**Industrial servo motor for the rental fleet**

**Who needs it and why**
- We rent drives to factories for conveyors, winders and lifts.
- Each unit goes to a new site every few weeks. It gets knocked, overloaded and run in dust, then goes out again.

**Performance**
- 13.2 kW: 36 Nm at 3,510 rpm, continuous. The same torque must be available down to standstill.
- 180 Nm for a few seconds.
- Holds 70 Nm at rest with all power off.
- Carries a 10 kg pulley and a belt pull of 2,500 N at the middle of the shaft end. Bearings last 10,000 h at rated speed.

**Surroundings and safety**
- Indoors, up to 40 °C, IP54.
- Winding no hotter than 155 °C (class F).
- No finger can reach a moving part inside.

**Size and handling**
- At most 600 mm long with the shaft, 215 mm wide and 280 mm high.
- At most 55 kg, with a lifting point for a crane.
- Site fitters can reach the position feedback with the motor still on the machine.

**What it must fit**
- Machine: IEC flange FF215, shaft horizontal. Spigot 180 j6, 4 mm high; four M12 bolts on a 215 mm circle, put in from the motor's side.
- Shaft end: 28 k6 x 60 mm, key 8 x 7 x 50 mm, M10 centre thread, shoulder level with the flange face.
- Inverter: three-phase, 390 V, 32 A continuous, 135 A for seconds.
- Control cabinet: 24 V, 2 A output for a brake; input for a one-pole-pair resolver, 10 V at 4 kHz; 1 mA temperature input; 230 V, 1 A auxiliary supply if needed.
- Cables: M32 and M25 glands, 41 and 33 mm across flats; M23 connectors for feedback and auxiliary supply.

**Volume**
- 2,000 a year.

# The design

**What the duty asks for**

The output is 36 Nm × 3,510 rpm = 13.2 kW. Three demands shape the motor: full torque at standstill, a 2,500 N belt pull, and customers who overload it. The peak of 180 Nm sets the torque path, and continuous duty sets the cooling.

**A cage rotor, directly on the shaft**

A permanent magnet rotor would avoid the cage's loss, about 13.2 kW × 0.025 / 0.975 = 340 W, and could be shorter. But an overheated, overloaded magnet rotor can lose strength for good. Its pull would also make the rotor awkward to draw out at overhaul. A cage induction motor fits the length allowed, so I take that.

The rotor is 89.3 mm across in a 90 mm bore, and both cores are 200 mm long. Rated shear in the air gap is 36 / (2π × 0.045² × 0.2) = 14 kPa, which needs forced cooling.

**Air that keeps moving at standstill**

A phase of 54 turns, each about 0.7 m of 3.2 mm² wire, has some 0.30 Ω when hot, so the copper loses 3 × 28.7² × 0.30 Ω = 740 W. With the cage and about 200 W in the iron, that makes 1.3 kW. Still air takes roughly 6 W/m²K × 0.8 m² × 70 K = 340 W from the fins. Twice the stack would stretch the fins to 576 mm and still shed only about 520 W, yet even without a fan the motor would then be some 680 mm long, which is too long. A fan on the shaft stops when the shaft does.

So a separate 230 V, 40 W axial fan, 150 mm across, sits at the rear. It blows forward through 50 channels with 5,200 mm² between them. At 27 l/s the air warms by 40 K and runs at about 5 m/s. A conical resolver cover turns the air outward, and a collar closes the four corner notches so that the air has to enter between the fins.

**An extruded body between two shields**

The housing is 376 mm long. If it were cast with lengthwise fins, 1° of draft would add 6.6 mm to each fin flank, a whole channel's width. An aluminium 6063-T6 extrusion has no draft, and its 2.4 mm fins, tie rod holes and bolt notches come with the section.

Four M8 rods of class 10.9 clamp the housing between the shields at 12 kN each. The hot housing adds about 7 kN, and a rod bears 30 kN. Friction alone carries 48 kN × 0.1 × 0.08 m = 380 Nm, and a dowel at each end backs it.

The front shield carries the whole motor and has thick sections, so it is sand cast in A356. The rear shield, resolver cover, collar, hood, terminal box and lid are thin A380 die castings; the volume justifies their dies.

**Cores, winding and cage**

The stator is shrunk in with 0.25 mm on 150 mm. With the housing at 110 °C and the stack at 125 °C, about 0.12 mm remains. That gives roughly 4 MPa × 94,000 mm² × 0.1 × 0.075 m = 2,800 Nm of grip, so no screws are needed.

There are 36 slots with nine turns each, 54 in series per phase. At 0.85 T and 120 Hz they give about 210 V, against the 225 V that 390 V leaves per phase. Slot liners, wedges and phase separators are cut from one 0.3 mm PPSU film.

The cage has 28 extruded bars of pure aluminium, welded to two turned rings. Pressure casting would save 56 welds a rotor, but extruded bars are free of pores and need no casting die. Resin fills the bars' play in the slots. The bars are straight, which keeps stacking simple at the price of some torque ripple.

**The shaft under the belt**

The front bearing carries (2,500 + 100) N × 384 / 332.5 = 3,000 N, plus about 60 N of rotor weight. A 6308 (42.3 kN) gives (42,300 / 3,060)³ million turns, or 12,500 h. A 6208 (32.5 kN) would give about 5,700 h and fail the brief. The 6308 locates the shaft; a 6206 floats at the rear against a wave spring.

The shaft is C45. At the relief beside the shoulder, 27.4 mm across, belt and peak torque give 37 MPa in bending and 45 MPa in torsion. Together that is 86 MPa before notch effects, against a yield near 300 MPa. A notch factor of 2.5 makes that 215 MPa, and the bending alone 93 MPa, where C45 endures some 200 MPa. The output key presses its hub with 12,900 N / (42 × 3 mm²) = 102 MPa, under half a steel hub's yield. The core's 0.06 mm shrink fit, taken at only 35 MPa, grips with 35 MPa × 26,400 mm² × 0.1 × 0.021 m = 1,900 Nm. Belt pull bends the shaft by about 0.03 mm inside a 0.35 mm air gap.

**The brake beside the fixed bearing**

A bought permanent magnet brake holds 80 Nm and releases at 24 V, 1.46 A. Its gap is only 0.4 mm. At the rear, 310 mm from the locating bearing, housing and shaft would grow apart by about 0.25 mm. So the brake sits just behind the front bearing. Six screws from the flange face hold its magnet, which also clamps the bearing's outer ring.

**Terminals, leads and feedback**

The box stands on the housing's flat top strip, with three M5 studs, a brake terminal and both gland entries on one side. The phase leads drop through a silicone bush straight onto the winding's head; the brake leads have their own grommet. An earth lead runs from the box's earth screw to a box screw in the housing.

A frameless size 21 resolver sits on the shaft's tail. Three claws hold it, so it can be turned to zero. Its cable and the winding sensor's leads go up to an M23 plug.

**Closing the motor without a rubbing seal**

O-rings seal both shields and the resolver cover, and flat gaskets seal the box. At the drive end a 0.25 mm gap leads to a sealed bearing. A lip seal would wear on a dry machine, but without one this motor can't face an oil-filled gearbox.

**Building and servicing it**

1. Drop the wound stator into the housing at 200 °C.
2. Build shaft, core, brake, bearings and front shield into one group. The brake's gap can be checked with a feeler gauge.
3. Slide that group in from the front, fit the rear shield and tighten the rods.
4. Fit the resolver and its cover, then the terminal box, collar and blower.

The hood carries fan, guard and plug as one unit on four M6 screws. With it off, four M4 screws open the resolver's chamber. A brake change means taking the motor off the machine and drawing the rotor.

**Against the brief**

- 36 Nm continuous down to standstill, winding below 155 °C: to be tested. The estimate is 147 °C at 40 °C ambient, a thin margin.
- 180 Nm peak: the shaft, key and joints carry it. The torque itself, estimated at about 120 A, is to be tested.
- Inverter current: 28.7 A rated against 32 A, to be confirmed in the same test.
- Holding torque: met cold by the brake's rating of 80 Nm, but not shown hot, when its magnets weaken; to be tested hot. Before release its maker must state the hot torque, and if that is under 70 Nm a larger brake must go in.
- Bearing life: met for fatigue, 12,500 h at the front with belt and pulley; the life of the grease is to be tested.
- Size: met, 532 x 192 x 254 mm over screw heads and lid, and 542 mm long with the blower's capped plug swung to the rear.
- Mass: met, 48 kg.
- Lifting: met, with an M8 eye bolt rated for 140 kg.
- Finger safety: met, guard slots are 6 mm wide against a test finger of 12 mm.
- IP54: to be tested, above all at the drive end's gap.
- Knocks between sites: not shown; the hood and the elbow plugs have to be knock-tested before release.
- Feedback reached on site: met, from the rear.
- Flange: spigot and bolt circle met, bolt holes only in part. They are 13 mm where FF215 has 14.5 mm, so M12 bolts pass but the machine's threads may lie only 0.5 mm out of place. Socket heads clear the housing; hexagon heads on washers can foul its corner notches. Before release the holes must be drilled to 14.5 mm, and their seats and the front ends of the notches milled wider, so that any M12 head, its washer and its spanner clear. How much wall this leaves beside the tie rods has to be worked out.
- Shaft end and supplies: met, 28 k6 x 60 mm with its shoulder level with the flange face; the brake draws 1.46 A of 2 A and the fan 0.25 A of 1 A, and feedback and fan have M23 plugs.
- Cable entries: met only in part: the 41 mm gland must not stop with a corner straight up, where it would touch the lid's skirt and the box's rim. Before release the skirt must be made shorter all round, since the lid also fits the other way about, and the gland's milled seat carried higher. The model still has the 13 mm flange holes, the narrower bolt seats and notches, the longer skirt and the lower gland seat.
- Weak spots: torque ripple from the straight bars, no shaft seal, and nitrile box gaskets near their temperature limit if the housing reaches 110 °C. Silicone ones must replace these before release; the model still has nitrile.

design.py (build123d, millimetres) builds the pieces and their assembly, and ends with product, the parts list, where each made piece names the folder of its shop programs. Its other words: bodies: what moves as one, the first standing still; joins: how the copies of a body hold; joints: a tree, each at 0 in the pose drawn; holds_by: the pair that keeps a setting, or hand, or load; flexible: thin and springy; cables: drawn only; order: each copy with the way it comes from, and how far; show: about six seconds of the product at work; stands: false if it is held, hung or bolted down; mounted: what a wall, door or bench holds; in_place: wound, tied or threaded where it sits; carries: the load of its use; yearly: how many are made in a year; spec: the ratings, loads, sizes and flows of such a product; drives: what moves each axis; tools: tool points with their payload. Part 1 of 3:

FILE: design.py
"""Blower-cooled asynchronous servo motor, 192 frame: 13.2 kW, 36 Nm at 3510 rpm, with brake and resolver.

Pieces on the motor's axis are built along their own z, with their own y up. The terminal box and
what stands on top of the housing are built upright. Stations (..._X) count from the flange face.
"""
from functools import cache
from math import cos, radians, sin, sqrt, tan

from build123d import *


# ---- Flange: IEC B5 FF215, spigot 180 j6
HALF = 96  # half the frame, and the height of the axis
FLANGE_D, EAR_T, FLANGE_T, FLANGE_CORNER_R, FLANGE_BEVEL = 250, 11, 20, 8, 1.5
BOLT_R, BOLT_HOLE_D, EAR_RECESS_R = 107.5, 13, 13
SPIGOT_D, SPIGOT_H = 180, 4
SPIGOT_BORE, FACE_RECESS = 150, 2  # the face lies behind the shaft's shoulder, so that a hub on it runs clear
REGISTER_D, REGISTER_PLAY = 150, 0.04  # both shields and the stator sit in this bore
FRONT_REGISTER_L, FRONT_WALL = 15, 10
LIP_T, LIP_RELIEF_D, SHAFT_GAP = 5, 80, 0.25  # the IP54 build has a narrow gap and a sealed bearing, and no shaft seal
RING_GROOVE_W, RING_GROOVE_DEPTH, RING_GROOVE_AT = 2.65, 1.55, 3  # for O-rings of 2 mm cord
LEAD_IN, BLEND_R = 0.8, 0.8

# ---- Housing: a finned extrusion with square notches for the flange bolts
HOUSING_L, FIN_TIP, NOTCH, NOTCH_R = 376, 93, 66.5, 3
HOUSING_BORE, ROOT_R = 148, 81
FIN_T, FIN_TIP_R = 2.4, 0.6
SIDE_FINS = (0, 9, 18, 27.5, 38.5, 50)  # the underside has fins at the same places
STRIP_HALF, THICK_FIN = 30, (35, 39)
RIB_FROM, RIB_SLOT, RIB_SLOT_DEPTH, RIB_BEVEL = 59, (61.2, 63.7), 6, 1.5
OUTER_CHANNEL_DEPTH, STRIP_CHANNEL_DEPTH = 13, 14
TIE_R, TIE_HOLE_D, TIE_L, TIE_ENGAGED = 85, 9, 412, 16  # four M8 tie rods on the diagonals
DOWEL_D, DOWEL_L, DOWEL_PROUD, DOWEL_GRIP, DOWEL_PLAY = 6, 16, 6, 0.02, 0.03  # ISO 2338; they clock both shields and the brake
FRONT_DOWEL_AT, REAR_DOWEL_AT, BRAKE_DOWEL_AT, DOWEL_LUG_R = (0, 84), (20, 81), (0, -54), 6.5
DOWEL_DRILL, DOWEL_SPARE = 5.8, 1  # the drill goes this much deeper than the reamer, and a loose hole than its pin
HOUSING_X = -FLANGE_T
REAR_X = HOUSING_X - HOUSING_L
EYE_X, EYE_TURN = -231, -16
FEEDBACK_X, BLOWER_PLUG_X, BLOWER_PLUG_TURN = -372, -439, -6
PLUG_HOLE_D, PLUG_PITCH, PLUG_BASE, PLUG_BASE_T = 18, 22.6, 28, 3  # M23 flange receptacle
PLUG_AXIS_H, PLUG_BODY_D, PLUG_BODY_L, PLUG_NOSE_D, PLUG_NECK_H = 26, 26, 22, 23, 8
PLUG_SWIVEL_D, PLUG_ROOM_H, PLUG_SWING = 21, 16, [-180, 90]  # the elbows swivel 270 degrees
PLUG_SEAM_H, PLUG_SEAM_W, CAP_FLUTES = 30, 0.5, 12
GROMMET_L, GROMMET_RIM, GROMMET_RIM_T, GROMMET_SQUEEZE = 8, 1.45, 1.2, 0.1  # sealing grommets with a hole for each wire, a tenth over size
PHASE_LEAD_D, WIRE_D = 4, 1.8  # silicone leads of 4 and 0.75 mm2
BLOWER_WIRES = ((4, -2.5), (4, 2.5), (-3, 2.5))  # line, neutral and earth under the blower's plug

# ---- Stator and winding: 4 poles, 36 slots, 9 turns of 3.2 mm2 in each
STACK_X, STACK_L, SHEET_T = -126, 200, 0.5
SHEETS, CORE_STEEL = round(STACK_L / SHEET_T), "electrical steel M400-50A"
STATOR_BORE, AIR_GAP = 90, 0.35
STATOR_GRIP = 0.25  # shrunk into the housing at 200 C; half of it is left with the housing at 110 C and the stack at 125 C
SLOTS, FIRST_SLOT, TOOTH_W, SLOT_END_R, SLOT_MOUTH, TOOTH_TIP = 36, 35, 4.2, 59.4, 2.6, 1
FILM_T, LINER_R, LINER_CUFF = 0.3, 47, 3  # liners, wedges and phase separators are of one film
WEDGE_R, WEDGE_END_R = 47.7, 51  # the centre of a wedge's fold, and the end of its legs, which lap inside the liner
COIL_SLOTS = (0, 1, 2, 9, 10, 11)  # three concentric coils make a group
OUTER_TIER_R, OUTER_TIER_Z = (63, 70.5), (4, 25)  # 3.5 clear of the housing
INNER_TIER_R, INNER_TIER_Z = (WEDGE_END_R + 0.5, OUTER_TIER_R[0] - FILM_T), (16, 32)
OUTER_OVERRUN, INNER_OVERRUN, COIL_CORNER_R = 3, 4, 2.5  # degrees by which a bundle passes its last slot
FOOT_Z = (OUTER_TIER_Z[0] + 0.5, INNER_TIER_Z[0] - 2)  # where the outer coils turn outward
SEPARATOR_Z, SEPARATOR_TONGUE = (6, FOOT_Z[1] + 0.5, OUTER_TIER_Z[1] + 3), 60  # its tongue, shoulder and top; degrees
LACING_W, LACING_T, LACING_AT = 3, 0.4, (35, 75)  # degrees from a phase's first slot
RESIN_R, RESIN_T = (46.5, 66), 2
SENSOR_D, SENSOR_L, SENSOR_ANGLE = 4, 10, 96

# The cage is of pure aluminium, for a slip of 2.5 %; it is welded from bars and rings instead of die cast
BARS, BAR_R, ROTOR_TOOTH_W, BAR_PLAY = 28, (32, 41.2), 4.4, 0.12
BAR_OVERHANG = 4  # beyond the stack: room for the welds, and the bars' ends stir the air
END_RING_R, END_RING_T, RING_PILOT_R = (28, 43.5), 11, 30.7
WELD_ROOT_R, WELD_BEVEL = 33.5, 45
WELD_GROOVE_W = (END_RING_R[1] - WELD_ROOT_R) * tan(radians(WELD_BEVEL))
CAGE_RESIN_T = 0.5  # resin fills the bars' play and locks the cage in the core
BALANCE_R, BALANCE_HOLES = 35, 7  # M4, in each end ring and between the bars, for balancing screws
ROTOR_D, ROTOR_STOCK = STATOR_BORE - 2 * AIR_GAP, 0.2  # bore and outside are ground true to each other once the cage is welded

# ---- Shaft: IEC end 28 k6 x 60, centre thread DIN 332 M10, key DIN 6885 A 8 x 7 x 50
END_D, END_L, END_THREAD_L = 28, 60, 22
END_KEY, END_KEY_DEPTH, END_KEY_X = (8, 7, 50), 4, 30
UNDERCUT_R, UNDERCUT_DEPTH, UNDERCUT_W, UNDERCUT_RAMP = 0.8, 0.3, 2.5, 15  # relief DIN 509 E at the shoulder
FRONT_BEARING, FRONT_BEARING_X = (40, 90, 23), -FRONT_WALL
REAR_BEARING, REAR_BEARING_X = (30, 62, 16), -346  # 6206, floating
BRAKE_SEAT_D, BRAKE_GRIP, COLLAR_X, SHAFT_COLLAR_D = 42, 0.02, -84, 50
BRAKE_KEY, BRAKE_KEY_DEPTH, BRAKE_KEY_X = (12, 8, 45), 5, -59  # DIN 6885 A
CORE_SEAT_D, CORE_GRIP, CORE_SEAT_L, REAR_SHOULDER_D = 42, 0.06, 207, 38  # the core is shrunk on, without a key
STACK_MIDDLE = STACK_X - STACK_L / 2
TAIL_D, RESOLVER_X, TAIL_L = 17, -368, 20
K6 = 0.01  # bearing seats and the shaft end stand this much over size
P9 = 0.03  # and the keyways are this much narrower than their keys
SHAFT_CHAMFER = 0.5
CIRCLIPS = {30: (28.6, 1.5), 40: (37.5, 1.75), 42: (39.5, 1.75)}  # DIN 471: groove diameter, thickness
CIRCLIP_WIDTHS = {30: (3.5, 5), 40: (4.4, 6), 42: (4.5, 6.5)}  # at the back, and over the lugs
CIRCLIP_PLAY = 0.1
FRONT_SHOULDER_X = FRONT_BEARING_X - FRONT_BEARING[2]
REAR_CLIP_X = REAR_BEARING_X - REAR_BEARING[2]
TAIL_X = RESOLVER_X - TAIL_L

# ---- Brake and resolver
# The brake's magnet bears on the front bearing's outer ring and its hub on the inner one. The two come ground as a pair, so the gap needs no shims.
BRAKE_D, MAGNET_L, MAGNET_BORE, BRAKE_GAP, ARMATURE_T, BRAKE_HUB_D = 136, 36, 60, 0.4, 7, 56
BRAKE_SCREW_R, BRAKE_SCREW_L, BRAKE_SCREW_SINK, BRAKE_SINK_D = 54, 35, FACE_RECESS + 6.5, 11
BEARING_PINCH = 0.2  # the magnet stands this far off the shield, so that its six screws clamp the outer ring
HUB_END_X = -FLANGE_T - FRONT_REGISTER_L
BRAKE_X = HUB_END_X - BEARING_PINCH
COIL_R, COIL_L, COIL_SINK = (48, 60), 18, 1
RESOLVER_D, RESOLVER_L, RESOLVER_FLANGE_T, RESOLVER_BODY_D, RESOLVER_BORE = 52.4, 22, 6, 48, 34  # size 21
RESOLVER_SEAT_DEPTH, CLAW_R, CLAW_D, CLAW_FOOT_D, CLAW_T = 3, 34, 19, 15, 2
CLAW_PINCH = 0.15  # a claw's foot is this much too short, so that it rocks on its heel and its rim squeezes the resolver
CLAW_FOOT_H = RESOLVER_FLANGE_T - RESOLVER_SEAT_DEPTH - CLAW_PINCH
TAIL_WASHER_D, TAIL_WASHER_T, TAIL_PILOT_D, TAIL_PILOT_H, TAIL_PILOT_CHAMFER = 22, 3, 16.8, 1, 0.3

# ---- Rear shield and resolver cover
SHIELD_R, SHIELD_T, REAR_REGISTER_L, CUP_BORE, TIE_LUG_R = 80, 6, 8, 136, 8
SPRING_H, SHIELD_WEB_BORE, REAR_HUB_D = 3, 44, 73
CUP_TOP = REAR_CLIP_X - SPRING_H - REAR_X
CUP_FLOOR = RESOLVER_X - RESOLVER_SEAT_DEPTH - REAR_X
REAR_HUB_TOP = REAR_BEARING_X + 2 - REAR_X
CABLE_NOTCH_W, CABLE_NOTCH_R, CABLE_NOTCH_Z = 14, 47, 14
COVER_R, COVER_T, COVER_WALL, COVER_H, COVER_TIP_R = 75.5, 4.5, 2.5, 15, 30
COVER_SCREW_R, COVER_LUG_R, COVER_RING_R, COVER_PLAY = 80, 5, 71, 0.3
COVER_X = REAR_X - SHIELD_T

# ---- Blower
FLAT_HALF, COLLAR_FLAT_HALF = 63.5, 65  # half a long side of the hood's octagon, and of the collar's
HOOD_CORNER_R, COLLAR_CORNER_R = 3, 4
COLLAR_L, HOOD_L, HOOD_DRAFT, DRAFT = 20, 50, 0.7, 1.5
COLLAR_WALL, COLLAR_WEB_T, HOOD_WALL, HOOD_BLEND_R = 2.8, 3, 3, 1.2
COLLAR_LIP_H, COLLAR_LIP_W, COLLAR_LIP_T = 2.5, 10, 2.4  # four lips locate the hood
HOOD_SCREW_AT, BOSS_R, RIB_T = (-59, 75), 6, 3  # and round the axis in steps of 90 degrees
COLLAR_SCREW_AT, HOOD_PLAY, LUG_PLAY = (55, 74), 0.4, 0.7
HOOD_EARTH_AT, HOOD_EARTH_H = (52, 76), 14
FAN_D, FAN_L, FAN_SCREW_R, INLET_D, FAN_HUB_D, BLADES = 150, 38, 81, 142, 66, 7
GUARD_T, GUARD_R, GUARD_LUG_R, GUARD_SLOT_W, GUARD_SPOKE = 2.5, 76, 7, 6, 12
GUARD_RINGS = (31, 40, 49, 58, 67)
HOOD_X = REAR_X - COLLAR_L
BACK_X = HOOD_X - HOOD_L

# ---- Terminal box: entries M32 x 1.5 and M25 x 1.5
BOX_X, LID_PITCH, LID_TOP, BOX_CORNER_R, BOX_DRAFT = -66, (104, 93), 158, 5.2, 4  # the top counts from the axis
NEAR_PAD, REAR_PAD, PAD_DRAFT = (72, 5, 18), (10, 24, 2), 0.6  # width, height of the lower edge, corner radius
ENTRY_PAD = (88, 5, 8)
BOX_WALL, FOOT_H, FLOOR_H, FLOOR_BLEND_R = 3.2, 4, 7, 0.6
FOOT_L, FOOT_AT = 92, -5
BOX_SCREW_PITCH = (70, 42)
LEAD_WAY_AT, LEAD_HOLE_D, PHASE_LEADS = (-34, 0), 20, ((-5, 0), (2, -5), (2, 5))  # straight above the winding's head, behind the brake
BUSH_L, BUSH_WALL, BUSH_HEAD_T, BUSH_FLANGE_D = 18, 2, 6, 24  # shuts the opening and grips each lead
BRAKE_WAY_AT, BRAKE_HOLE_D, BRAKE_LEADS = (22, -9), 10, ((0, 2), (0, -2))  # straight above the brake's magnet
ENTRIES, ENTRY_H, ENTRY_FACE, ENTRY_WALL = ((32, -21), (25, 23)), 25, 50.8, 6.5  # thread and place, on the far wall
ENTRY_FLAT_H = 48.5  # one milled flat seats both glands, to 41 and 33 across their flats
BOARD_AT, BOARD_BOSS_H, STUD_PITCH, STUD_L, BOARD_T, BOARD_W = 4, 10, 22, 16, 10, 22
BRAKE_TERMINAL_AT, BRAKE_BOSS_H, BRAKE_POLE_PITCH = (28, 8), 8, 12  # it faces the M25 entry
BOSS_POCKET_R, BOSS_POCKET_H = 4.5, 3.8  # the bosses over the foot are cored from below
EARTH_AT, EARTH_BOSS_R, EARTH_BOSS_H = (-28, -36), 5.5, 12
LUG_L, LUG_T, LUG_AXIS_H, BOND_TURN = 16, 1, 3, 30  # crimp lugs
LID_H, LID_EAR_R, LID_PANEL, LID_LEDGE_H, LID_SKIRT_H = 10.5, 7.5, (110, 99), 2.5, 4.5
LID_SINK_D, LID_SINK_H, LID_EAR_FLARE, LID_EDGE_R, LID_EAR_EDGE_R = 10, 4.5, 21, 3.5, 1
LID_WALL, LID_PLAY = 2.5, 0.3
GASKET_T, GASKET_GAP, BOX_GASKET_W = 2, 1.6, 4  # squeezed by a fifth
FOOT_STOP_R, RIM_STOP_R = 4.5, 3.3  # bosses round the screws span each gasket's gap, so that the screws clamp on metal
BOX_H = LID_TOP - FIN_TIP - 2 * GASKET_GAP - LID_H
BOX_Z = HALF + FIN_TIP + GASKET_GAP
LID_Z = BOX_Z + BOX_H + GASKET_GAP

# ---- Screws
PITCH = {3: 0.5, 4: 0.7, 5: 0.8, 6: 1, 8: 1.25, 10: 1.5}
CORE_DRILL = {3: 2.5, 4: 3.3, 5: 4.2, 6: 5, 8: 6.8, 10: 8.5}
CLEARANCE = {3: 3.4, 4: 4.5, 5: 5.5, 6: 6.6, 8: 9}
SOCKET_HEADS = {3: (5.5, 2.5), 4: (7, 3), 5: (8.5, 4), 6: (10, 5)}  # ISO 4762: head, key
NUTS, WASHERS = {5: (8, 4.7), 8: (13, 6.8)}, {5: (5.3, 10, 1), 8: (8.4, 16, 1.6)}
SPRING_WASHER_T = 0.5  # DIN 137, pressed flat
DRILL_POINT = 140
THREAD_DEPTH = {"tie": 18, "collar": 10.5, "box": 9.5, "plug": 6, "claw": 6, "hood": 12,
                "tail": 13, "lid": 11.5, "board": 9.5, "terminal": 7.5, "earth": 10.5}

LOW, HIGH = (Align.CENTER, Align.CENTER, Align.MIN), (Align.CENTER, Align.CENTER, Align.MAX)


def polar(r, angle):
    return r * cos(radians(angle)), r * sin(radians(angle))


def ring_of(r, count, start=0):
    return [polar(r, start + 360 * k / count) for k in range(count)]


def pinwheel(x, y):
    return [(x, y), (-y, x), (-x, -y), (y, -x)]


def corners(pitch, at=0):
    return [(at + sx * pitch[0] / 2, sy * pitch[1] / 2) for sx, sy in ((1, 1), (-1, 1), (-1, -1), (1, -1))]


def lean(height, angle):
    return height * tan(radians(angle))


def drill_depth(d, thread):
    return thread + 2 * PITCH[d]


BOLTS, TIES, FAN_SCREWS = ring_of(BOLT_R, 4, 45), ring_of(TIE_R, 4, 45), ring_of(FAN_SCREW_R, 4, 45)
BALANCE_SCREWS, DOWEL_DEPTH = ring_of(BALANCE_R, BALANCE_HOLES, 180 / BARS), DOWEL_L - DOWEL_PROUD
BRAKE_SCREWS, CLAWS, COVER_SCREWS = ring_of(BRAKE_SCREW_R, 6), ring_of(CLAW_R, 3, 30), ring_of(COVER_SCREW_R, 4)
HOOD_SCREWS, COLLAR_SCREWS = pinwheel(*HOOD_SCREW_AT), pinwheel(*COLLAR_SCREW_AT)
LID_SCREWS, BOX_SCREWS, PLUG_SCREWS = corners(LID_PITCH), corners(BOX_SCREW_PITCH, FOOT_AT), corners((PLUG_PITCH, PLUG_PITCH))
BOARD_SCREWS = [(BOARD_AT, s * STUD_PITCH / 2) for s in (-1, 1)]
STUDS = [(BOARD_AT, s * STUD_PITCH) for s in (-1, 0, 1)]


def turned(points):
    """A solid of revolution about z from its (radius, z) outline."""
    with BuildPart() as body:
        with BuildSketch(Plane.XZ):
            Polygon(*points, align=None)
        revolve(axis=Axis.Z)
    return body.part


@cache
def tapped_hole(d, thread):
    """What drill and tap take away below z = 0."""
    core, depth = CORE_DRILL[d] / 2, drill_depth(d, thread)
    return turned([(0, 0), (d / 2, 0), (d / 2, -thread), (core, -thread), (core, -depth), (0, -depth - core / tan(radians(DRILL_POINT / 2)))])


def dowel_hole(d, depth):
    """What drill and reamer take away below z = 0."""
    core, floor = DOWEL_DRILL / 2, -depth - DOWEL_SPARE
    return turned([(0, 0), (d / 2, 0), (d / 2, -depth), (core, -depth), (core, floor), (0, floor - core / tan(radians(DRILL_POINT / 2)))])


def disc(r):
    with BuildSketch() as outline:
        Circle(r)
    return outline.sketch


def oblong(length, width, r=0):
    with BuildSketch() as outline:
        RectangleRounded(length, width, r) if r else Rectangle(length, width)
    return outline.sketch


def lug_pair(lug_at, lug_r, turn):
    """Two round-ended lugs, opposite each other."""
    with BuildSketch() as outline:
        SlotCenterToCenter(2 * lug_at, 2 * lug_r, rotation=turn)
    return outline.sketch


def drafted(sketch, z, height, angle, edge_r=0):
    """The sketch at z, drawn up (or down) by height, narrowing by the draft and rounded at its free end."""
    with BuildPart() as body:
        face = sketch.face().moved(Pos(Z=z))
        extrude(face if face.normal_at().Z > 0 else -face, amount=height, taper=angle)
        if edge_r:
            fillet(body.edges().group_by(Axis.Z)[-1 if height > 0 else 0], edge_r)
    return body.part


def faces_at(builder, z):
    """The flat faces of a piece that lie at the height z."""
    return builder.faces().filter_by(Plane.XY).filter_by_position(Axis.Z, z - 0.01, z + 0.01)


def post(top_r, z, height, angle=DRAFT):
    """A cast boss or core pin that stands on z, with top_r at its free end."""
    return turned([(0, z), (top_r + lean(abs(height), angle), z), (top_r, z + height), (0, z + height)])


# ================================================================ housing and shields

def channels(edges, depths):
    """The air channels of one side, which looks along +y: (middle, width, depth) from the fins' edges."""
    found = []
    for k, (a, b) in enumerate(zip(edges[::2], edges[1::2])):
        middle, width = (a + b) / 2, b - a
        to_root = FIN_TIP - ((ROOT_R + width / 2) ** 2 - middle ** 2) ** 0.5 + width / 2
        found.append((middle, width, depths.get(k, to_root)))
    found.append((sum(RIB_SLOT) / 2, RIB_SLOT[1] - RIB_SLOT[0], RIB_SLOT_DEPTH))
    return found + [(-middle, width, depth) for middle, width, depth in found]


@cache
def housing_section():
    fin_edges = [fin + s * FIN_T / 2 for fin in SIDE_FINS for s in (-1, 1)][1:] + [RIB_FROM]
    side = channels(fin_edges, {5: OUTER_CHANNEL_DEPTH})
    top = channels([STRIP_HALF, *THICK_FIN, *fin_edges[-3:]], {0: STRIP_CHANNEL_DEPTH, 2: OUTER_CHANNEL_DEPTH})
    with BuildSketch() as section:
        Rectangle(2 * FIN_TIP, 2 * NOTCH)
        Rectangle(2 * NOTCH, 2 * FIN_TIP)
        chamfer(section.vertices().filter_by(lambda v: max(abs(v.X), abs(v.Y)) > NOTCH + 1), RIB_BEVEL)
        fillet(section.vertices().filter_by(lambda v: max(abs(v.X), abs(v.Y)) < NOTCH + 1), NOTCH_R)
        for turn, cuts in ((0, top), (90, side), (180, side), (270, side)):
            for middle, width, depth in cuts:
                with Locations(Rot(Z=turn) * Pos(middle, FIN_TIP)):
                    SlotOverall(2 * depth, width, rotation=90, mode=Mode.SUBTRACT)
        fillet(section.vertices().filter_by(lambda v: max(abs(v.X), abs(v.Y)) > FIN_TIP - 0.01 and min(abs(v.X), abs(v.Y)) < RIB_SLOT[1] + 0.1), FIN_TIP_R)
        Circle(HOUSING_BORE / 2, mode=Mode.SUBTRACT)
        with Locations(*TIES):
            Circle(TIE_HOLE_D / 2, mode=Mode.SUBTRACT)
    return section.sketch


def on_strip(x, y=0):
    """A place on the housing's top strip, in the housing's own frame."""
    return Location(Plane((y, FIN_TIP, x - HOUSING_X), x_dir=(0, 0, 1), z_dir=(0, 1, 0)))


# Ways for the phase leads, the brake's leads and the feedback cable.
STRIP_HOLES = [(BOX_X + LEAD_WAY_AT[0], LEAD_WAY_AT[1], LEAD_HOLE_D), (BOX_X + BRAKE_WAY_AT[0], BRAKE_WAY_AT[1], BRAKE_HOLE_D), (FEEDBACK_X, 0, PLUG_HOLE_D)]


def make_housing():
    r, through = REGISTER_D / 2, FIN_TIP - 60
    with BuildPart() as housing:
        extrude(housing_section(), amount=HOUSING_L, dir=(0, 0, -1))
        # front register, and the stator's seat, which ends in a shoulder
        front, shoulder = -FRONT_REGISTER_L - 1, STACK_X - HOUSING_X
        add(turned([(0, 0), (r + LEAD_IN, 0), (r, -LEAD_IN), (r, front), (0, front)]), mode=Mode.SUBTRACT)
        add(turned([(0, shoulder), (r, shoulder), (r, LEAD_IN - HOUSING_L), (r + LEAD_IN, -HOUSING_L), (0, -HOUSING_L)]), mode=Mode.SUBTRACT)
        for x, y, d in STRIP_HOLES:
            with Locations(on_strip(x, y)):
                Cylinder(d / 2, through, align=HIGH, mode=Mode.SUBTRACT)
        with Locations(on_strip(EYE_X)):
            Cylinder(8 / 2, through, align=HIGH, mode=Mode.SUBTRACT)
        with Locations(FRONT_DOWEL_AT, Location((*REAR_DOWEL_AT, -HOUSING_L), (180, 0, 0))):
            add(dowel_hole(DOWEL_D - DOWEL_GRIP, DOWEL_DEPTH), mode=Mode.SUBTRACT)
        with Locations(*[on_strip(FEEDBACK_X + x, y) for x, y in PLUG_SCREWS]):
            add(tapped_hole(3, THREAD_DEPTH["plug"]), mode=Mode.SUBTRACT)
        with Locations(*[on_strip(BOX_X + x, y) for x, y in BOX_SCREWS]):
            add(tapped_hole(5, THREAD_DEPTH["box"]), mode=Mode.SUBTRACT)
        with Locations(*[Location((x, y, -HOUSING_L), (180, 0, 0)) for x, y in COLLAR_SCREWS]):
            add(tapped_hole(5, THREAD_DEPTH["collar"]), mode=Mode.SUBTRACT)
    return housing.part


def flange_outline(more=0):
    with BuildSketch() as outline:
        Rectangle(2 * (HALF + more), 2 * (HALF + more))
        Circle(FLANGE_D / 2 + more, mode=Mode.INTERSECT)
        fillet(outline.vertices(), FLANGE_CORNER_R)
    return outline.sketch


def register(face, length, way):
    """A shield's register with its O-ring groove and lead-in, as (radius, z) from the face outward."""
    r, groove = (REGISTER_D - REGISTER_PLAY) / 2, REGISTER_D / 2 - RING_GROOVE_DEPTH
    steps = [(r, 0), (r, RING_GROOVE_AT), (groove, RING_GROOVE_AT), (groove, RING_GROOVE_AT + RING_GROOVE_W),
             (r, RING_GROOVE_AT + RING_GROOVE_W), (r, length - LEAD_IN), (r - LEAD_IN, length)]
    return [(radius, face + way * z) for radius, z in steps]


def make_flange_shield():
    seat, spigot, recess, lip = FRONT_BEARING[1] / 2, SPIGOT_D / 2, SPIGOT_BORE / 2, FRONT_BEARING[0] / 2 + SHAFT_GAP
    with BuildPart() as shield:
        extrude(flange_outline(), amount=FLANGE_T, dir=(0, 0, -1))
        chamfer(faces_at(shield, -FLANGE_T).edges(), FLANGE_BEVEL)
        add(turned([(0, 0), (spigot, 0), (spigot, SPIGOT_H - LEAD_IN), (spigot - LEAD_IN, SPIGOT_H), (0, SPIGOT_H)]))
        add(turned([(0, -FLANGE_T), *register(-FLANGE_T, FRONT_REGISTER_L, -1), (0, HUB_END_X)]))
        # recessed face, sealing gap, room for the circlip, bearing seat H7
        add(turned([(0, SPIGOT_H), (recess, SPIGOT_H), (recess, -FACE_RECESS), (lip, -FACE_RECESS), (lip, -FACE_RECESS - LIP_T), (LIP_RELIEF_D / 2, -FACE_RECESS - LIP_T),
                    (LIP_RELIEF_D / 2, FRONT_BEARING_X), (seat, FRONT_BEARING_X), (seat, HUB_END_X + LEAD_IN), (seat + LEAD_IN, HUB_END_X), (0, HUB_END_X)]), mode=Mode.SUBTRACT)
        # the ears are thinner, for the heads of the flange bolts
        with BuildSketch(Plane.XY.offset(-EAR_T)):
            with PolarLocations(0, 4):
                with Locations((BOLTS[0][0] - EAR_RECESS_R, BOLTS[0][1] - EAR_RECESS_R)):
                    RectangleRounded(HALF, HALF, EAR_RECESS_R, align=Align.MIN)
        extrude(amount=EAR_T - FLANGE_T, mode=Mode.SUBTRACT)
        with Locations(*BOLTS):
            Hole(BOLT_HOLE_D / 2, EAR_T)
        with Locations(*BRAKE_SCREWS):
            CounterBoreHole(CLEARANCE[6] / 2, BRAKE_SINK_D / 2, BRAKE_SCREW_SINK, -BRAKE_X)
        with Locations(*[Location((x, y, -FLANGE_T), (180, 0, 0)) for x, y in TIES]):
            add(tapped_hole(8, THREAD_DEPTH["tie"]), mode=Mode.SUBTRACT)
        with Locations(Location((*FRONT_DOWEL_AT, -FLANGE_T), (180, 0, 0))):
            add(dowel_hole(DOWEL_D + DOWEL_PLAY, DOWEL_PROUD + DOWEL_SPARE), mode=Mode.SUBTRACT)
        with Locations(Location((*BRAKE_DOWEL_AT, HUB_END_X), (180, 0, 0))):
            add(dowel_hole(DOWEL_D - DOWEL_GRIP, DOWEL_DEPTH), mode=Mode.SUBTRACT)
    return shield.part


def lugged_disc(r, lug_at, lug_r, start=0):
    """A disc with four round-ended lugs."""
    with BuildSketch() as outline:
        Circle(r)
        for turn in (start, start + 90):
            add(lug_pair(lug_at, lug_r, turn))
    return outline.sketch


def rear_shield_flange(front, back):
    """The rear shield's flange, with lugs for the tie rods, the cover's screws and the dowel."""
    with BuildPart() as flange:
        add(drafted(disc(SHIELD_R), front, back - front, DRAFT))
        for lug_at, lug_r, turn in ((TIE_R, TIE_LUG_R, 45), (TIE_R, TIE_LUG_R, 135), (COVER_SCREW_R, COVER_LUG_R, 0), (COVER_SCREW_R, COVER_LUG_R, 90)):
            add(drafted(lug_pair(lug_at, lug_r, turn), front, back - front, DRAFT))
        with BuildSketch(mode=Mode.PRIVATE) as dowel_lug:
            SlotCenterPoint([v / 2 for v in REAR_DOWEL_AT], REAR_DOWEL_AT, 2 * DOWEL_LUG_R)
        add(drafted(dowel_lug.sketch, front, back - front, DRAFT))
    return flange.part


def rear_cup_outside():
    """The as-cast outside of the rear shield, from the register's end to the hub's."""
    wall, hub = REGISTER_D / 2 - 2, REAR_HUB_D / 2
    return [(wall, REAR_REGISTER_L), (wall - 1, CUP_TOP - 2), (wall - 3, CUP_TOP), (hub + 2.5, CUP_TOP), (hub + 0.6, CUP_TOP + 2), (hub, REAR_HUB_TOP)]


def rear_cup_inside():
    """The as-cast wall of the resolver's chamber, from the cover's seat to the floor."""
    return [(CUP_BORE / 2 - 0.6, -SHIELD_T + 3), (CUP_BORE / 2 - 1.6, CUP_FLOOR - 2.5), (CUP_BORE / 2 - 3.6, CUP_FLOOR - 0.5)]


def make_rear_shield():
    seat, resolver, web, spot = REAR_BEARING[1] / 2, RESOLVER_D / 2, SHIELD_WEB_BORE / 2, CLAW_R + CLAW_D / 2
    with BuildPart() as shield:
        add(rear_shield_flange(0, -SHIELD_T))
        add(turned([(0, 0), *register(0, REAR_REGISTER_L, 1), *rear_cup_outside(), (0, REAR_HUB_TOP)]))
        # cover's seat, resolver's chamber and seat, bearing seat H7
        add(turned([(0, -SHIELD_T), (CUP_BORE / 2, -SHIELD_T), (CUP_BORE / 2, -SHIELD_T + 3), *rear_cup_inside(),
                    (spot, CUP_FLOOR - 0.5), (spot, CUP_FLOOR), (resolver + 0.4, CUP_FLOOR), (resolver, CUP_FLOOR + 0.4),
                    (resolver, CUP_FLOOR + RESOLVER_SEAT_DEPTH), (web, CUP_FLOOR + RESOLVER_SEAT_DEPTH), (web, CUP_TOP),
                    (seat, CUP_TOP), (seat, REAR_HUB_TOP - LEAD_IN), (seat + LEAD_IN, REAR_HUB_TOP), (0, REAR_HUB_TOP)]), mode=Mode.SUBTRACT)
        # way for the resolver's and the sensor's leads
        with BuildSketch(Plane.XY.offset(CABLE_NOTCH_Z)):
            with Locations((0, (CABLE_NOTCH_R + HALF) / 2)):
                SlotCenterToCenter(HALF - CABLE_NOTCH_R, CABLE_NOTCH_W, rotation=90)
        extrude(amount=REAR_HUB_TOP, mode=Mode.SUBTRACT)
        with Locations(*TIES):
            Hole(TIE_HOLE_D / 2, SHIELD_T)
        with Locations(*COVER_SCREWS):
            Hole(4 / 2, SHIELD_T)
        with Locations(REAR_DOWEL_AT):
            Hole((DOWEL_D + DOWEL_PLAY) / 2, SHIELD_T)
        with Locations(*[Location((x, y, CUP_FLOOR), (180, 0, 0)) for x, y in CLAWS]):
            add(tapped_hole(3, THREAD_DEPTH["claw"]), mode=Mode.SUBTRACT)
    return shield.part


@cache
def resolver_cover_body():
    """The cover's outside: a flange with four lugs, and a cone that turns the air outward."""
    with BuildPart() as body:
        add(drafted(disc(COVER_R), 0, -COVER_T, 2))
        for turn in (0, 90):
            add(drafted(lug_pair(COVER_SCREW_R, COVER_LUG_R, turn), 0, -COVER_T, 2))
        add(turned([(0, -COVER_T), (CUP_BORE / 2 - 3, -COVER_T), (COVER_TIP_R, -COVER_H), (0, -COVER_H)]))
    return body.part


def make_resolver_cover():
    pilot, inside = CUP_BORE / 2 - COVER_PLAY, CUP_BORE / 2 - 3
    with BuildPart() as cover:
        add(resolver_cover_body())
        add(turned([(0, 0), (pilot, 0), (pilot, 1.5), (pilot - 0.5, 2), (0, 2)]))
        add(turned([(0, 2), (inside, 2), (inside - 0.3, COVER_WALL - COVER_T), (COVER_TIP_R - 0.4, COVER_WALL - COVER_H), (0, COVER_WALL - COVER_H)]), mode=Mode.SUBTRACT)
        fillet(cover.edges().filter_by(GeomType.CIRCLE).filter_by_position(Axis.Z, COVER_WALL - COVER_T, COVER_WALL - COVER_T), BLEND_R)
        with BuildSketch():
            Circle(COVER_RING_R + RING_GROOVE_W / 2)
            Circle(COVER_RING_R - RING_GROOVE_W / 2, mode=Mode.SUBTRACT)
        extrude(amount=-RING_GROOVE_DEPTH, mode=Mode.SUBTRACT)
        fillet(faces_at(cover, -RING_GROOVE_DEPTH).edges(), 0.5)
        with Locations(*COVER_SCREWS):
            add(post(CLEARANCE[4] / 2, 0, -COVER_T, 2), mode=Mode.SUBTRACT)
    return cover.part


def make_resolver_claw():
    bore, top = CLEARANCE[3] / 2, CLAW_FOOT_H + CLAW_T
    return turned([(bore, 0), (CLAW_FOOT_D / 2, 0), (CLAW_FOOT_D / 2, CLAW_FOOT_H), (CLAW_D / 2, CLAW_FOOT_H), (CLAW_D / 2, top), (bore, top)])


def make_tail_washer():
    """Clamps the resolver's rotor; its pilot enters the rotor's bore."""
    bore, pilot = CLEARANCE[6] / 2, TAIL_PILOT_D / 2
    return turned([(bore, -TAIL_PILOT_H), (pilot - TAIL_PILOT_CHAMFER, -TAIL_PILOT_H), (pilot, TAIL_PILOT_CHAMFER - TAIL_PILOT_H), (pilot, 0),
                   (TAIL_WASHER_D / 2, 0), (TAIL_WASHER_D / 2, TAIL_WASHER_T), (bore, TAIL_WASHER_T)])


# ================================================================ stator and rotor

def slot_half_width(r, inset=0):
    half = radians(180 / SLOTS)
    return r * tan(half) - (TOOTH_W / 2 + inset) / cos(half)


def fold_radius(centre, inset=0):
    """The radius of a round end that touches both teeth."""
    return centre * sin(radians(180 / SLOTS)) - TOOTH_W / 2 - inset


def slot_shape(start, inset=0, centre=SLOT_END_R):
    """Part of a stator slot along +x, between parallel teeth: from the radius start to a round end about centre."""
    r, half, way = fold_radius(centre, inset), radians(180 / SLOTS), 1 if centre > start else -1
    x, y, w = centre - r * sin(half), r * cos(half), slot_half_width(start, inset)
    with BuildSketch() as slot:
        with BuildLine():
            Polyline((x, way * y), (start, way * w), (start, -way * w), (x, -way * y))
            ThreePointArc((x, -way * y), (centre + way * r, 0), (x, way * y))
        make_face()
    return slot.sketch


def stator_slot():
    neck, w = STATOR_BORE / 2 + TOOTH_TIP, slot_half_width(LINER_R)
    with BuildSketch() as slot:
        add(slot_shape(LINER_R))
        Polygon((neck - 2, -SLOT_MOUTH / 2), (neck, -SLOT_MOUTH / 2), (LINER_R, -w), (LINER_R, w), (neck, SLOT_MOUTH / 2), (neck - 2, SLOT_MOUTH / 2), align=None)
    return slot.sketch


def make_stator_lamination():
    with BuildPart() as sheet:
        with BuildSketch():
            Circle((REGISTER_D + STATOR_GRIP) / 2)
            Circle(STATOR_BORE / 2, mode=Mode.SUBTRACT)
            with PolarLocations(0, SLOTS, FIRST_SLOT):
                add(stator_slot(), mode=Mode.SUBTRACT)
        extrude(amount=SHEET_T)
    return sheet.part


def folded_film(start, inset, centre):
    """A strip of film, folded to a U that lies in the slot and stands out at both ends of the stack."""
    with BuildPart() as film:
        with BuildSketch():
            add(slot_shape(start, inset, centre))
            add(slot_shape(start, inset + FILM_T, centre), mode=Mode.SUBTRACT)
        extrude(amount=STACK_L / 2 + LINER_CUFF, both=True)
    return film.part


def make_slot_liner():
    return folded_film(LINER_R, 0, SLOT_END_R)


def make_slot_wedge():
    """Caps the coil, inside the liner's legs."""
    return folded_film(WEDGE_END_R, FILM_T, WEDGE_R)


SLOT_STEP = 360 / SLOTS
COIL_SPAN = COIL_SLOTS[-1] * SLOT_STEP
SEPARATOR_SPAN = COIL_SPAN + 2 * (OUTER_OVERRUN + 1)


def coil_arc(radii, heights, first, last, corner=COIL_CORNER_R):
    """A bundle of end turns that runs round the axis, beyond the stack's +z end."""
    with BuildPart() as bundle:
        with BuildSketch(Plane.XZ.rotated((0, 0, first))):
            with Locations((sum(radii) / 2, STACK_L / 2 + sum(heights) / 2)):
                add(oblong(radii[1] - radii[0], heights[1] - heights[0], corner))
        revolve(axis=Axis.Z, revolution_arc=last - first)
    return bundle.part


def make_phase_winding():
    """One phase: two groups of three coils, opposite each other. One group's end turns lie outside, the other's inside them."""
    with BuildSketch() as coil_side:
        add(slot_shape(WEDGE_END_R, FILM_T))
        add(slot_shape(WEDGE_END_R, 2 * FILM_T, WEDGE_R))
    with BuildPart() as ends:
        add(coil_arc(OUTER_TIER_R, OUTER_TIER_Z, -OUTER_OVERRUN, COIL_SPAN + OUTER_OVERRUN))
        for first in (COIL_SLOTS[0] * SLOT_STEP, COIL_SLOTS[3] * SLOT_STEP):
            add(coil_arc((INNER_TIER_R[0], OUTER_TIER_R[1] - 3), FOOT_Z, first - INNER_OVERRUN, first + 2 * SLOT_STEP + INNER_OVERRUN, 2))
        add(coil_arc(INNER_TIER_R, INNER_TIER_Z, 180 - INNER_OVERRUN, 180 + COIL_SPAN + INNER_OVERRUN))
    link_r, link_z, link_from = WEDGE_END_R - 2.5, sum(INNER_TIER_Z) / 2 + 2, COIL_SPAN - SLOT_STEP
    with BuildPart() as winding:
        for start, reach in ((0, OUTER_TIER_Z[0] + 4), (180, INNER_TIER_Z[0] + 4)):
            with BuildSketch():
                with Locations(*[Rot(Z=start + k * SLOT_STEP) for k in COIL_SLOTS]):
                    add(coil_side.sketch)
            extrude(amount=STACK_L / 2 + reach, both=True)
        add(ends.part)
        add(mirror(ends.part, Plane.XY, mode=Mode.PRIVATE))
        # the sleeved link that puts the two groups in series, inside the drive end's head
        add(coil_arc((link_r - 2, INNER_TIER_R[0] + 3), (FOOT_Z[1] - 4.5, FOOT_Z[1] - 0.5), link_from + 3, link_from + 7, 1))
        add(coil_arc((link_r - 1.7, link_r + 1.7), (FOOT_Z[1] - 4, link_z + 2), link_from + 3.5, link_from + 6.5, 1))
        add(coil_arc((link_r - 1.5, link_r + 1.5), (link_z - 1.5, link_z + 1.5), link_from + 5, 185, 1))
        add(coil_arc((link_r - 2, INNER_TIER_R[0] + 3), (link_z - 2, link_z + 2), 183, 187, 1))
    return winding.part


def make_phase_separator():
    """Lies between one phase's outer end turns and the other phases' inner ones; its tongue reaches down between the coil's feet."""
    radii = INNER_TIER_R[1], OUTER_TIER_R[0]
    with BuildPart() as separator:
        add(coil_arc(radii, SEPARATOR_Z[1:], -SEPARATOR_SPAN / 2, SEPARATOR_SPAN / 2, 0))
        add(coil_arc(radii, SEPARATOR_Z[:2], -SEPARATOR_TONGUE / 2, SEPARATOR_TONGUE / 2, 0))
    return separator.part


def make_lacing():
    """Tape, drawn tight round both tiers of end turns; each turn is drawn as a ring"""
    def loop(more):
        with BuildSketch() as outline:
            Polygon(*[(r, STACK_L / 2 + z) for r, z in centres], align=None)
            offset(amount=COIL_CORNER_R + more)
        return outline.sketch

    (inner, outer), c = (INNER_TIER_R, OUTER_TIER_R), COIL_CORNER_R
    centres = [(outer[0] + c, OUTER_TIER_Z[0] + c), (outer[1] - c, OUTER_TIER_Z[0] + c), (outer[1] - c, OUTER_TIER_Z[1] - c),
               (inner[1] - c, INNER_TIER_Z[1] - c), (inner[0] + c, INNER_TIER_Z[1] - c), (inner[0] + c, INNER_TIER_Z[0] + c)]
    with BuildPart() as lacing:
        with BuildSketch(Plane.XZ):
            add(loop(LACING_T))
            add(loop(0), mode=Mode.SUBTRACT)
        extrude(amount=LACING_W / 2, both=True)
    return lacing.part


def make_resin():
    """The resin soaks through coils and slots; only what gathers round the liners' cuffs is drawn"""
    with BuildPart() as resin:
        with BuildSketch(Plane.XY.offset(STACK_L / 2)):
            Circle(RESIN_R[1])
            Circle(RESIN_R[0], mode=Mode.SUBTRACT)
            with PolarLocations(0, SLOTS, FIRST_SLOT):
                add(stator_slot(), mode=Mode.SUBTRACT)
        extrude(amount=RESIN_T)
    return resin.part


def make_temperature_sensor():
    with BuildPart() as sensor:
        Cylinder(SENSOR_D / 2, SENSOR_L)
        fillet(sensor.edges().filter_by(GeomType.CIRCLE), 1)
    return sensor.part


def rotor_slot(inset=0):
    half = radians(180 / BARS)
    (x0, y0, tip0), (x1, y1, tip1) = [(c - r * sin(half), r * cos(half), c + way * r)
                                      for c, way in zip(BAR_R, (-1, 1)) for r in [c * sin(half) - ROTOR_TOOTH_W / 2 - inset]]
    with BuildSketch() as slot:
        with BuildLine():
            Line((x0, -y0), (x1, -y1))
            ThreePointArc((x1, -y1), (tip1, 0), (x1, y1))
            Line((x1, y1), (x0, y0))
            ThreePointArc((x0, y0), (tip0, 0), (x0, -y0))
        make_face()
    return slot.sketch


def make_rotor_lamination():
    with BuildPart() as sheet:
        with BuildSketch():
            Circle(ROTOR_D / 2)
            Circle(CORE_SEAT_D / 2, mode=Mode.SUBTRACT)
            with PolarLocations(0, BARS):
                add(rotor_slot(), mode=Mode.SUBTRACT)
        extrude(amount=SHEET_T)
    return sheet.part


def make_rotor_bar():
    with BuildPart() as bar:
        extrude(rotor_slot(BAR_PLAY), amount=STACK_L / 2 + BAR_OVERHANG, both=True)
    return bar.part


def make_end_ring():
    """Lies on the bars' ends at z = 0; its pilot centres it between them, bears on the stack and backs the weld that fills its bevel."""
    inner, outer = END_RING_R
    with BuildPart() as ring:
        add(turned([(inner, -BAR_OVERHANG), (RING_PILOT_R - SHAFT_CHAMFER, -BAR_OVERHANG), (RING_PILOT_R, SHAFT_CHAMFER - BAR_OVERHANG), (RING_PILOT_R, 0),
                    (WELD_ROOT_R, 0), (outer, WELD_GROOVE_W), (outer, END_RING_T), (inner, END_RING_T)]))
        with Locations(*[(x, y, END_RING_T) for x, y in BALANCE_SCREWS]):
            Hole(4 / 2, END_RING_T)
    return ring.part


def make_cage_resin():
    """The resin fills the slots round the bars along the whole stack; only what gathers at its end is drawn"""
    with BuildPart() as resin:
        with BuildSketch(Plane.XY.offset(STACK_L / 2)):
            Circle(ROTOR_D / 2 - ROTOR_STOCK)
            Circle(BAR_R[0], mode=Mode.SUBTRACT)
            with PolarLocations(0, BARS):
                add(rotor_slot(BAR_PLAY), mode=Mode.SUBTRACT)
        extrude(amount=CAGE_RESIN_T)
    return resin.part


# Diameter, and the stations of its free end and of its shoulder, from each end of the shaft to its collar.
BRAKE_SEAT_X = FRONT_SHOULDER_X - 1  # short of the hub's nose, which is the bearing's shoulder
FRONT_STEPS = [(END_D + K6, END_L, 0), (FRONT_BEARING[0] + K6, 0, BRAKE_SEAT_X), (BRAKE_SEAT_D + BRAKE_GRIP, BRAKE_SEAT_X, COLLAR_X)]
REAR_STEPS = [(TAIL_D - 0.02, TAIL_X, RESOLVER_X), (REAR_BEARING[0] + K6, RESOLVER_X, REAR_BEARING_X),
              (REAR_SHOULDER_D, REAR_BEARING_X, STACK_X - CORE_SEAT_L), (CORE_SEAT_D + CORE_GRIP, STACK_X - CORE_SEAT_L, STACK_X)]
# Shaft size, the station of the face that the clip holds, and the side on which the clip lies.
CLIP_SEATS = [(FRONT_BEARING[0], FRONT_BEARING_X, 1), (CORE_SEAT_D, STACK_X - STACK_L, -1), (REAR_BEARING[0], REAR_CLIP_X, -1)]
# Diameter, width, station and side of the clips' grooves.
GROOVES = [(CIRCLIPS[d][0], CIRCLIPS[d][1] + CIRCLIP_PLAY, face, side) for d, face, side in CLIP_SEATS]
# Key, station of its middle, shaft size and depth of the keyway.
KEY_SEATS = [(END_KEY, END_KEY_X, END_D, END_KEY_DEPTH), (BRAKE_KEY, BRAKE_KEY_X, BRAKE_SEAT_D, BRAKE_KEY_DEPTH)]
# Thread, its depth and the mouth of the 60 degree centre, at the drive end and at the tail.
CENTRE_HOLES = [(10, END_THREAD_L, 13), (6, THREAD_DEPTH["tail"], 8.5)]

def undercut():
    """The relief between the shaft end and its shoulder, as (radius, z): a ramp, a floor and a radius that runs out into the shoulder."""
    seat = (END_D + K6) / 2
    floor = seat - UNDERCUT_DEPTH
    with BuildLine() as relief:
        Polyline((seat, UNDERCUT_W), (floor, UNDERCUT_W - UNDERCUT_DEPTH / tan(radians(UNDERCUT_RAMP))), (floor, UNDERCUT_R))
        CenterArc((floor + UNDERCUT_R, UNDERCUT_R), UNDERCUT_R, 180, 90)
    return relief.wire()


def make_shaft():
    def stepped(steps, way):
        return [p for d, end, shoulder in steps for p in ((d / 2 - SHAFT_CHAMFER, end), (d / 2, end - way * SHAFT_CHAMFER), (d / 2, shoulder))]

    relief = undercut()
    with BuildPart() as shaft:
        with BuildSketch(Plane.XZ):
            with BuildLine():
                front = stepped(FRONT_STEPS, 1)
                Polyline(relief @ 1, *front[3:], (SHAFT_COLLAR_D / 2, COLLAR_X), (SHAFT_COLLAR_D / 2, STACK_X), *stepped(REAR_STEPS, -1)[::-1],
                         (0, TAIL_X), (0, END_L), *front[:2], relief @ 0)
                add(relief)
            make_face()
        revolve(axis=Axis.Z)
        for groove, width, face, side in GROOVES:
            with BuildSketch(Plane.XY.offset(face)):
                Circle(SHAFT_COLLAR_D / 2)
                Circle(groove / 2, mode=Mode.SUBTRACT)
            extrude(amount=side * width, mode=Mode.SUBTRACT)
        for (width, height, length), middle, d, depth in KEY_SEATS:
            with BuildSketch(Plane((0, d / 2 - depth, middle), x_dir=(0, 0, 1), z_dir=(0, 1, 0))):
                SlotOverall(length, width - P9)
            extrude(amount=height, mode=Mode.SUBTRACT)
        for end, (d, thread_l, centre_d) in zip((Pos(Z=END_L), Location((0, 0, TAIL_X), (180, 0, 0))), CENTRE_HOLES):
            with Locations(end):
                add(tapped_hole(d, thread_l), mode=Mode.SUBTRACT)
                Cone(0, centre_d / 2, centre_d / 2 / tan(radians(30)), align=HIGH, mode=Mode.SUBTRACT)
    return shaft.part


# ================================================================ blower

def octagon(inset=0, flat_half=FLAT_HALF, corner_r=0):
    half, flat = HALF - inset, flat_half - lean(inset, 22.5)
    with BuildSketch() as outline:
        Polygon(*[p for pair in zip(pinwheel(half, -flat), pinwheel(half, flat)) for p in pair], align=None)
        if corner_r:
            fillet(outline.vertices(), corner_r)
    return outline.sketch


HOOD_DIAGONAL = (HALF + FLAT_HALF) / sqrt(2)  # from the axis to the hood's short sides
RIB_L = HOOD_DIAGONAL - 1.2 - (HOOD_SCREW_AT[1] - HOOD_SCREW_AT[0]) / sqrt(2)
BOSS_RIBS = [Pos(*at) * Rot(Z=45 + 90 * k) * Pos(0, RIB_L / 2) for k, at in enumerate(HOOD_SCREWS)]


def screw_bosses(z, height, angle):
    """The four bosses of the hood screws, each tied to a short side by a rib."""
    with BuildPart() as bosses:
        with Locations(*HOOD_SCREWS):
            add(post(BOSS_R, z, height, angle))
        with Locations(*BOSS_RIBS):
            add(drafted(oblong(RIB_T + lean(abs(height), angle), RIB_L), z, height * 0.8, angle))
    return bosses.part


@cache
def collar_body():
    return drafted(octagon(0, COLLAR_FLAT_HALF, COLLAR_CORNER_R), -COLLAR_L, COLLAR_L, 1, edge_r=2)


@cache
def collar_casting():
    screw_web = (SIDE_FINS[-1], FIN_TIP - OUTER_CHANNEL_DEPTH)
    lip_at = HOOD_DIAGONAL - HOOD_WALL - HOOD_PLAY - COLLAR_LIP_T / 2
    with BuildPart() as collar:
        add(collar_body())
        add(drafted(octagon(COLLAR_WALL, COLLAR_FLAT_HALF), -COLLAR_L, COLLAR_L, DRAFT), mode=Mode.SUBTRACT)
        # corner webs shut the housing's notches and leave every channel open, so that all the air runs between the fins
        with BuildSketch():
            with PolarLocations(0, 4):
                with Locations((RIB_SLOT[1], RIB_SLOT[1])):
                    Rectangle(HALF, HALF, align=Align.MIN)
                with Locations((screw_web[0], screw_web[0])):
                    Rectangle(screw_web[1] - screw_web[0], screw_web[1] - screw_web[0], align=Align.MIN)
            add(octagon(COLLAR_WALL - 0.3, COLLAR_FLAT_HALF), mode=Mode.INTERSECT)
            add(lugged_disc(SHIELD_R + 1.5, TIE_R, TIE_LUG_R + LUG_PLAY, 45), mode=Mode.SUBTRACT)
            with Locations(*COLLAR_SCREWS):
                Circle(CLEARANCE[5] / 2, mode=Mode.SUBTRACT)
        extrude(amount=-COLLAR_WEB_T)
        add(screw_bosses(0, -COLLAR_L, DRAFT))
        add(collar_body(), mode=Mode.INTERSECT)
        with PolarLocations(lip_at + 1.2, 4, 45):
            add(drafted(oblong(COLLAR_LIP_T + 4, COLLAR_LIP_W + 2), -COLLAR_WEB_T, COLLAR_WEB_T - COLLAR_L, DRAFT))
        with PolarLocations(lip_at, 4, 45):
            add(drafted(oblong(COLLAR_LIP_T, COLLAR_LIP_W), -COLLAR_L, -COLLAR_LIP_H, 5))
        with Locations(*HOOD_SCREWS):
            add(post(1.8, -COLLAR_L, THREAD_DEPTH["hood"] + 1, 2), mode=Mode.SUBTRACT)
    return collar.part


def make_collar():
    with BuildPart() as collar:
        add(collar_casting())
        with Locations(*[Location((x, y, -COLLAR_L), (180, 0, 0)) for x, y in HOOD_SCREWS]):
            add(tapped_hole(6, THREAD_DEPTH["hood"]), mode=Mode.SUBTRACT)
    return collar.part


@cache
def hood_body():
    return drafted(octagon(corner_r=HOOD_CORNER_R), 0, -HOOD_L, HOOD_DRAFT, edge_r=1)


@cache
def hood_casting():
    floor = HOOD_WALL - HOOD_L
    with BuildPart() as hood:
        add(hood_body())
        add(drafted(octagon(HOOD_WALL), 0, floor, 1), mode=Mode.SUBTRACT)
        add(screw_bosses(floor, -floor, 1))
        with Locations((0, HALF - HOOD_WALL - 1.5)):  # thickens the wall for the plug's screws
            add(drafted(oblong(PLUG_BASE + 6, 6), floor, -floor - 5, 1))
        fillet(faces_at(hood, floor).edges(), HOOD_BLEND_R)
        with Locations(HOOD_EARTH_AT):
            add(post(EARTH_BOSS_R, floor, HOOD_EARTH_H, 2))
            add(post(CORE_DRILL[5] / 2 - 0.35, floor + HOOD_EARTH_H, -0.7 * THREAD_DEPTH["earth"], 2), mode=Mode.SUBTRACT)
        with Locations(*HOOD_SCREWS):
            add(post(CLEARANCE[6] / 2, 0, -HOOD_L, 1), mode=Mode.SUBTRACT)
        with BuildSketch(Plane.XY.offset(-HOOD_L)):
            Circle(INLET_D / 2)
            with Locations(*FAN_SCREWS):
                Circle(CLEARANCE[4] / 2)
        extrude(amount=HOOD_WALL, mode=Mode.SUBTRACT)
    return hood.part


# The blower plug's seat on the hood's drafted top, in the hood's own frame.
HOOD_PLUG_SEAT = Pos(0, HALF) * Rot(X=-HOOD_DRAFT) * Location(Plane((0, 0, BLOWER_PLUG_X - HOOD_X), x_dir=(0, 0, 1), z_dir=(0, 1, 0)))
HOOD_EARTH_SEAT = Pos(*HOOD_EARTH_AT, HOOD_WALL - HOOD_L + HOOD_EARTH_H)


def make_hood():
    with BuildPart() as hood:
        add(hood_casting())
        with BuildSketch(HOOD_PLUG_SEAT):
            Circle(PLUG_HOLE_D / 2)
            with Locations(*PLUG_SCREWS):
                Circle(3 / 2)
        extrude(amount=10, both=True, mode=Mode.SUBTRACT)
        with Locations(HOOD_EARTH_SEAT):
            add(tapped_hole(5, THREAD_DEPTH["earth"]), mode=Mode.SUBTRACT)
    return hood.part


def make_guard():
    with BuildPart() as guard:
        with BuildSketch():
            add(lugged_disc(GUARD_R, FAN_SCREW_R, GUARD_LUG_R, 45))
            with Locations(*FAN_SCREWS):
                Circle(CLEARANCE[4] / 2, mode=Mode.SUBTRACT)
            for r in GUARD_RINGS:
                sweep_angle = 90 - (GUARD_SPOKE + GUARD_SLOT_W) / radians(r)
                with PolarLocations(0, 4):
                    SlotArc(Edge.make_circle(r, start_angle=-sweep_angle / 2, end_angle=sweep_angle / 2), GUARD_SLOT_W, mode=Mode.SUBTRACT)
        extrude(amount=GUARD_T)
    return guard.part


def make_fan_frame():
    """Wall ring, lugs, struts and the fan motor's stator. The inlet is at z = 0."""
    with BuildPart() as frame:
        extrude(lugged_disc(FAN_D / 2, FAN_SCREW_R, 6, 45), amount=8, dir=(0, 0, 1))
        Cylinder(FAN_D / 2, FAN_L, align=LOW)
        Cylinder(INLET_D / 2 + 1, FAN_L, align=LOW, mode=Mode.SUBTRACT)
        with BuildSketch(Plane.XY.offset(FAN_L)):
            Circle(FAN_HUB_D / 2)
            Rectangle(FAN_D - 2, 6)
            Rectangle(6, FAN_D - 2)
        extrude(amount=-4)
        add(turned([(4.05, 9), (27, 9), (27, FAN_L - 4), (7, FAN_L - 4), (7, 29.9), (4.05, 29.9)]))
        with Locations(*FAN_SCREWS):
            Hole(4 / 2, 8)
        with Locations((0, FAN_D / 2 - 1, FAN_L - 8)):  # terminal
            Box(14, 5, 10, align=(Align.CENTER, Align.MIN, Align.CENTER))
    return frame.part


def make_fan_impeller():
    hub, tip = FAN_HUB_D / 2, INLET_D / 2 - 1.5
    with BuildPart() as blade:
        for r, chord, pitch in ((hub - 3, 32, 50), (tip, 46, 30)):
            with BuildSketch(Plane.YZ.offset(r)):
                with Locations((0, 17)):
                    Rectangle(chord, 1.5, rotation=pitch)
        loft()
        Cylinder(tip, FAN_L, align=LOW, mode=Mode.INTERSECT)
    with BuildPart() as impeller:
        add(turned([(0, 3), (hub - 3, 3), (hub, 6), (hub, 32), (27.5, 32), (27.5, 8.9), (4, 8.9), (4, 30), (6, 30), (6, 32), (0, 32)]))
        with PolarLocations(0, BLADES):
            add(blade.part)
    return impeller.part


# ================================================================ terminal box

def lid_outline(r):
    """A rounded rectangle whose corners, of radius r, are centred on the lid's screws."""
    with BuildSketch() as outline:
        RectangleRounded(LID_PITCH[0] + 2 * r, LID_PITCH[1] + 2 * r, r)
    return outline.sketch


def box_taper(inset, bottom):
    """The box's drafted body from its rim down to z = bottom, inset from the outside."""
    r, less = BOX_CORNER_R - inset, lean(BOX_H - bottom, BOX_DRAFT)
    with BuildPart() as body:
        with BuildSketch(Plane.XY.offset(BOX_H)):
            add(lid_outline(r))
        with BuildSketch(Plane.XY.offset(bottom)):
            RectangleRounded(LID_PITCH[0] + 2 * (r - less), LID_PITCH[1] + 2 * (r - less), r)
        loft(ruled=True)
    return body.part


def box_foot():
    with BuildSketch() as foot:
        with Locations((FOOT_AT, 0)):
            RectangleRounded(FOOT_L, 2 * STRIP_HALF, 6)
    return foot.sketch


def box_pad(width, bottom, r, side):
    """A U-shaped pad on the -y side, which stands upright on the drafted wall."""
    with BuildPart() as pad:
        with BuildSketch(Plane.XZ) as outline:
            flank = width / 2 - lean(BOX_H - bottom, 1)
            Polygon((-width / 2, BOX_H), (-flank, bottom), (flank, bottom), (width / 2, BOX_H), align=None)
            fillet(outline.vertices().group_by(Axis.Y)[0], r)
        extrude(amount=side)
        add(drafted(oblong(2 * width, 2 * side), BOX_H, -BOX_H, PAD_DRAFT), mode=Mode.INTERSECT)
    return pad.part


@cache
def box_body():
    end, side = (pitch / 2 + BOX_CORNER_R for pitch in LID_PITCH)
    with BuildPart() as body:
        add(box_taper(0, FOOT_H))
        add(box_pad(*NEAR_PAD, side))
        add(box_pad(*ENTRY_PAD, side), rotation=(0, 0, 180))
        add(box_pad(*REAR_PAD, end), rotation=(0, 0, -90))
        add(drafted(box_foot(), FOOT_H, -FOOT_H, 3))
        fillet(faces_at(body, FOOT_H)[0].inner_wires()[0].edges(), BLEND_R)
        with Locations(*BOX_SCREWS):
            add(post(FOOT_STOP_R, 0, -GASKET_GAP, 3))
        with Locations(BRAKE_TERMINAL_AT, *BOARD_SCREWS):
            add(post(BOSS_POCKET_R, 0, BOSS_POCKET_H, 3), mode=Mode.SUBTRACT)
        fillet(faces_at(body, BOSS_POCKET_H).edges(), BLEND_R)
    return body.part
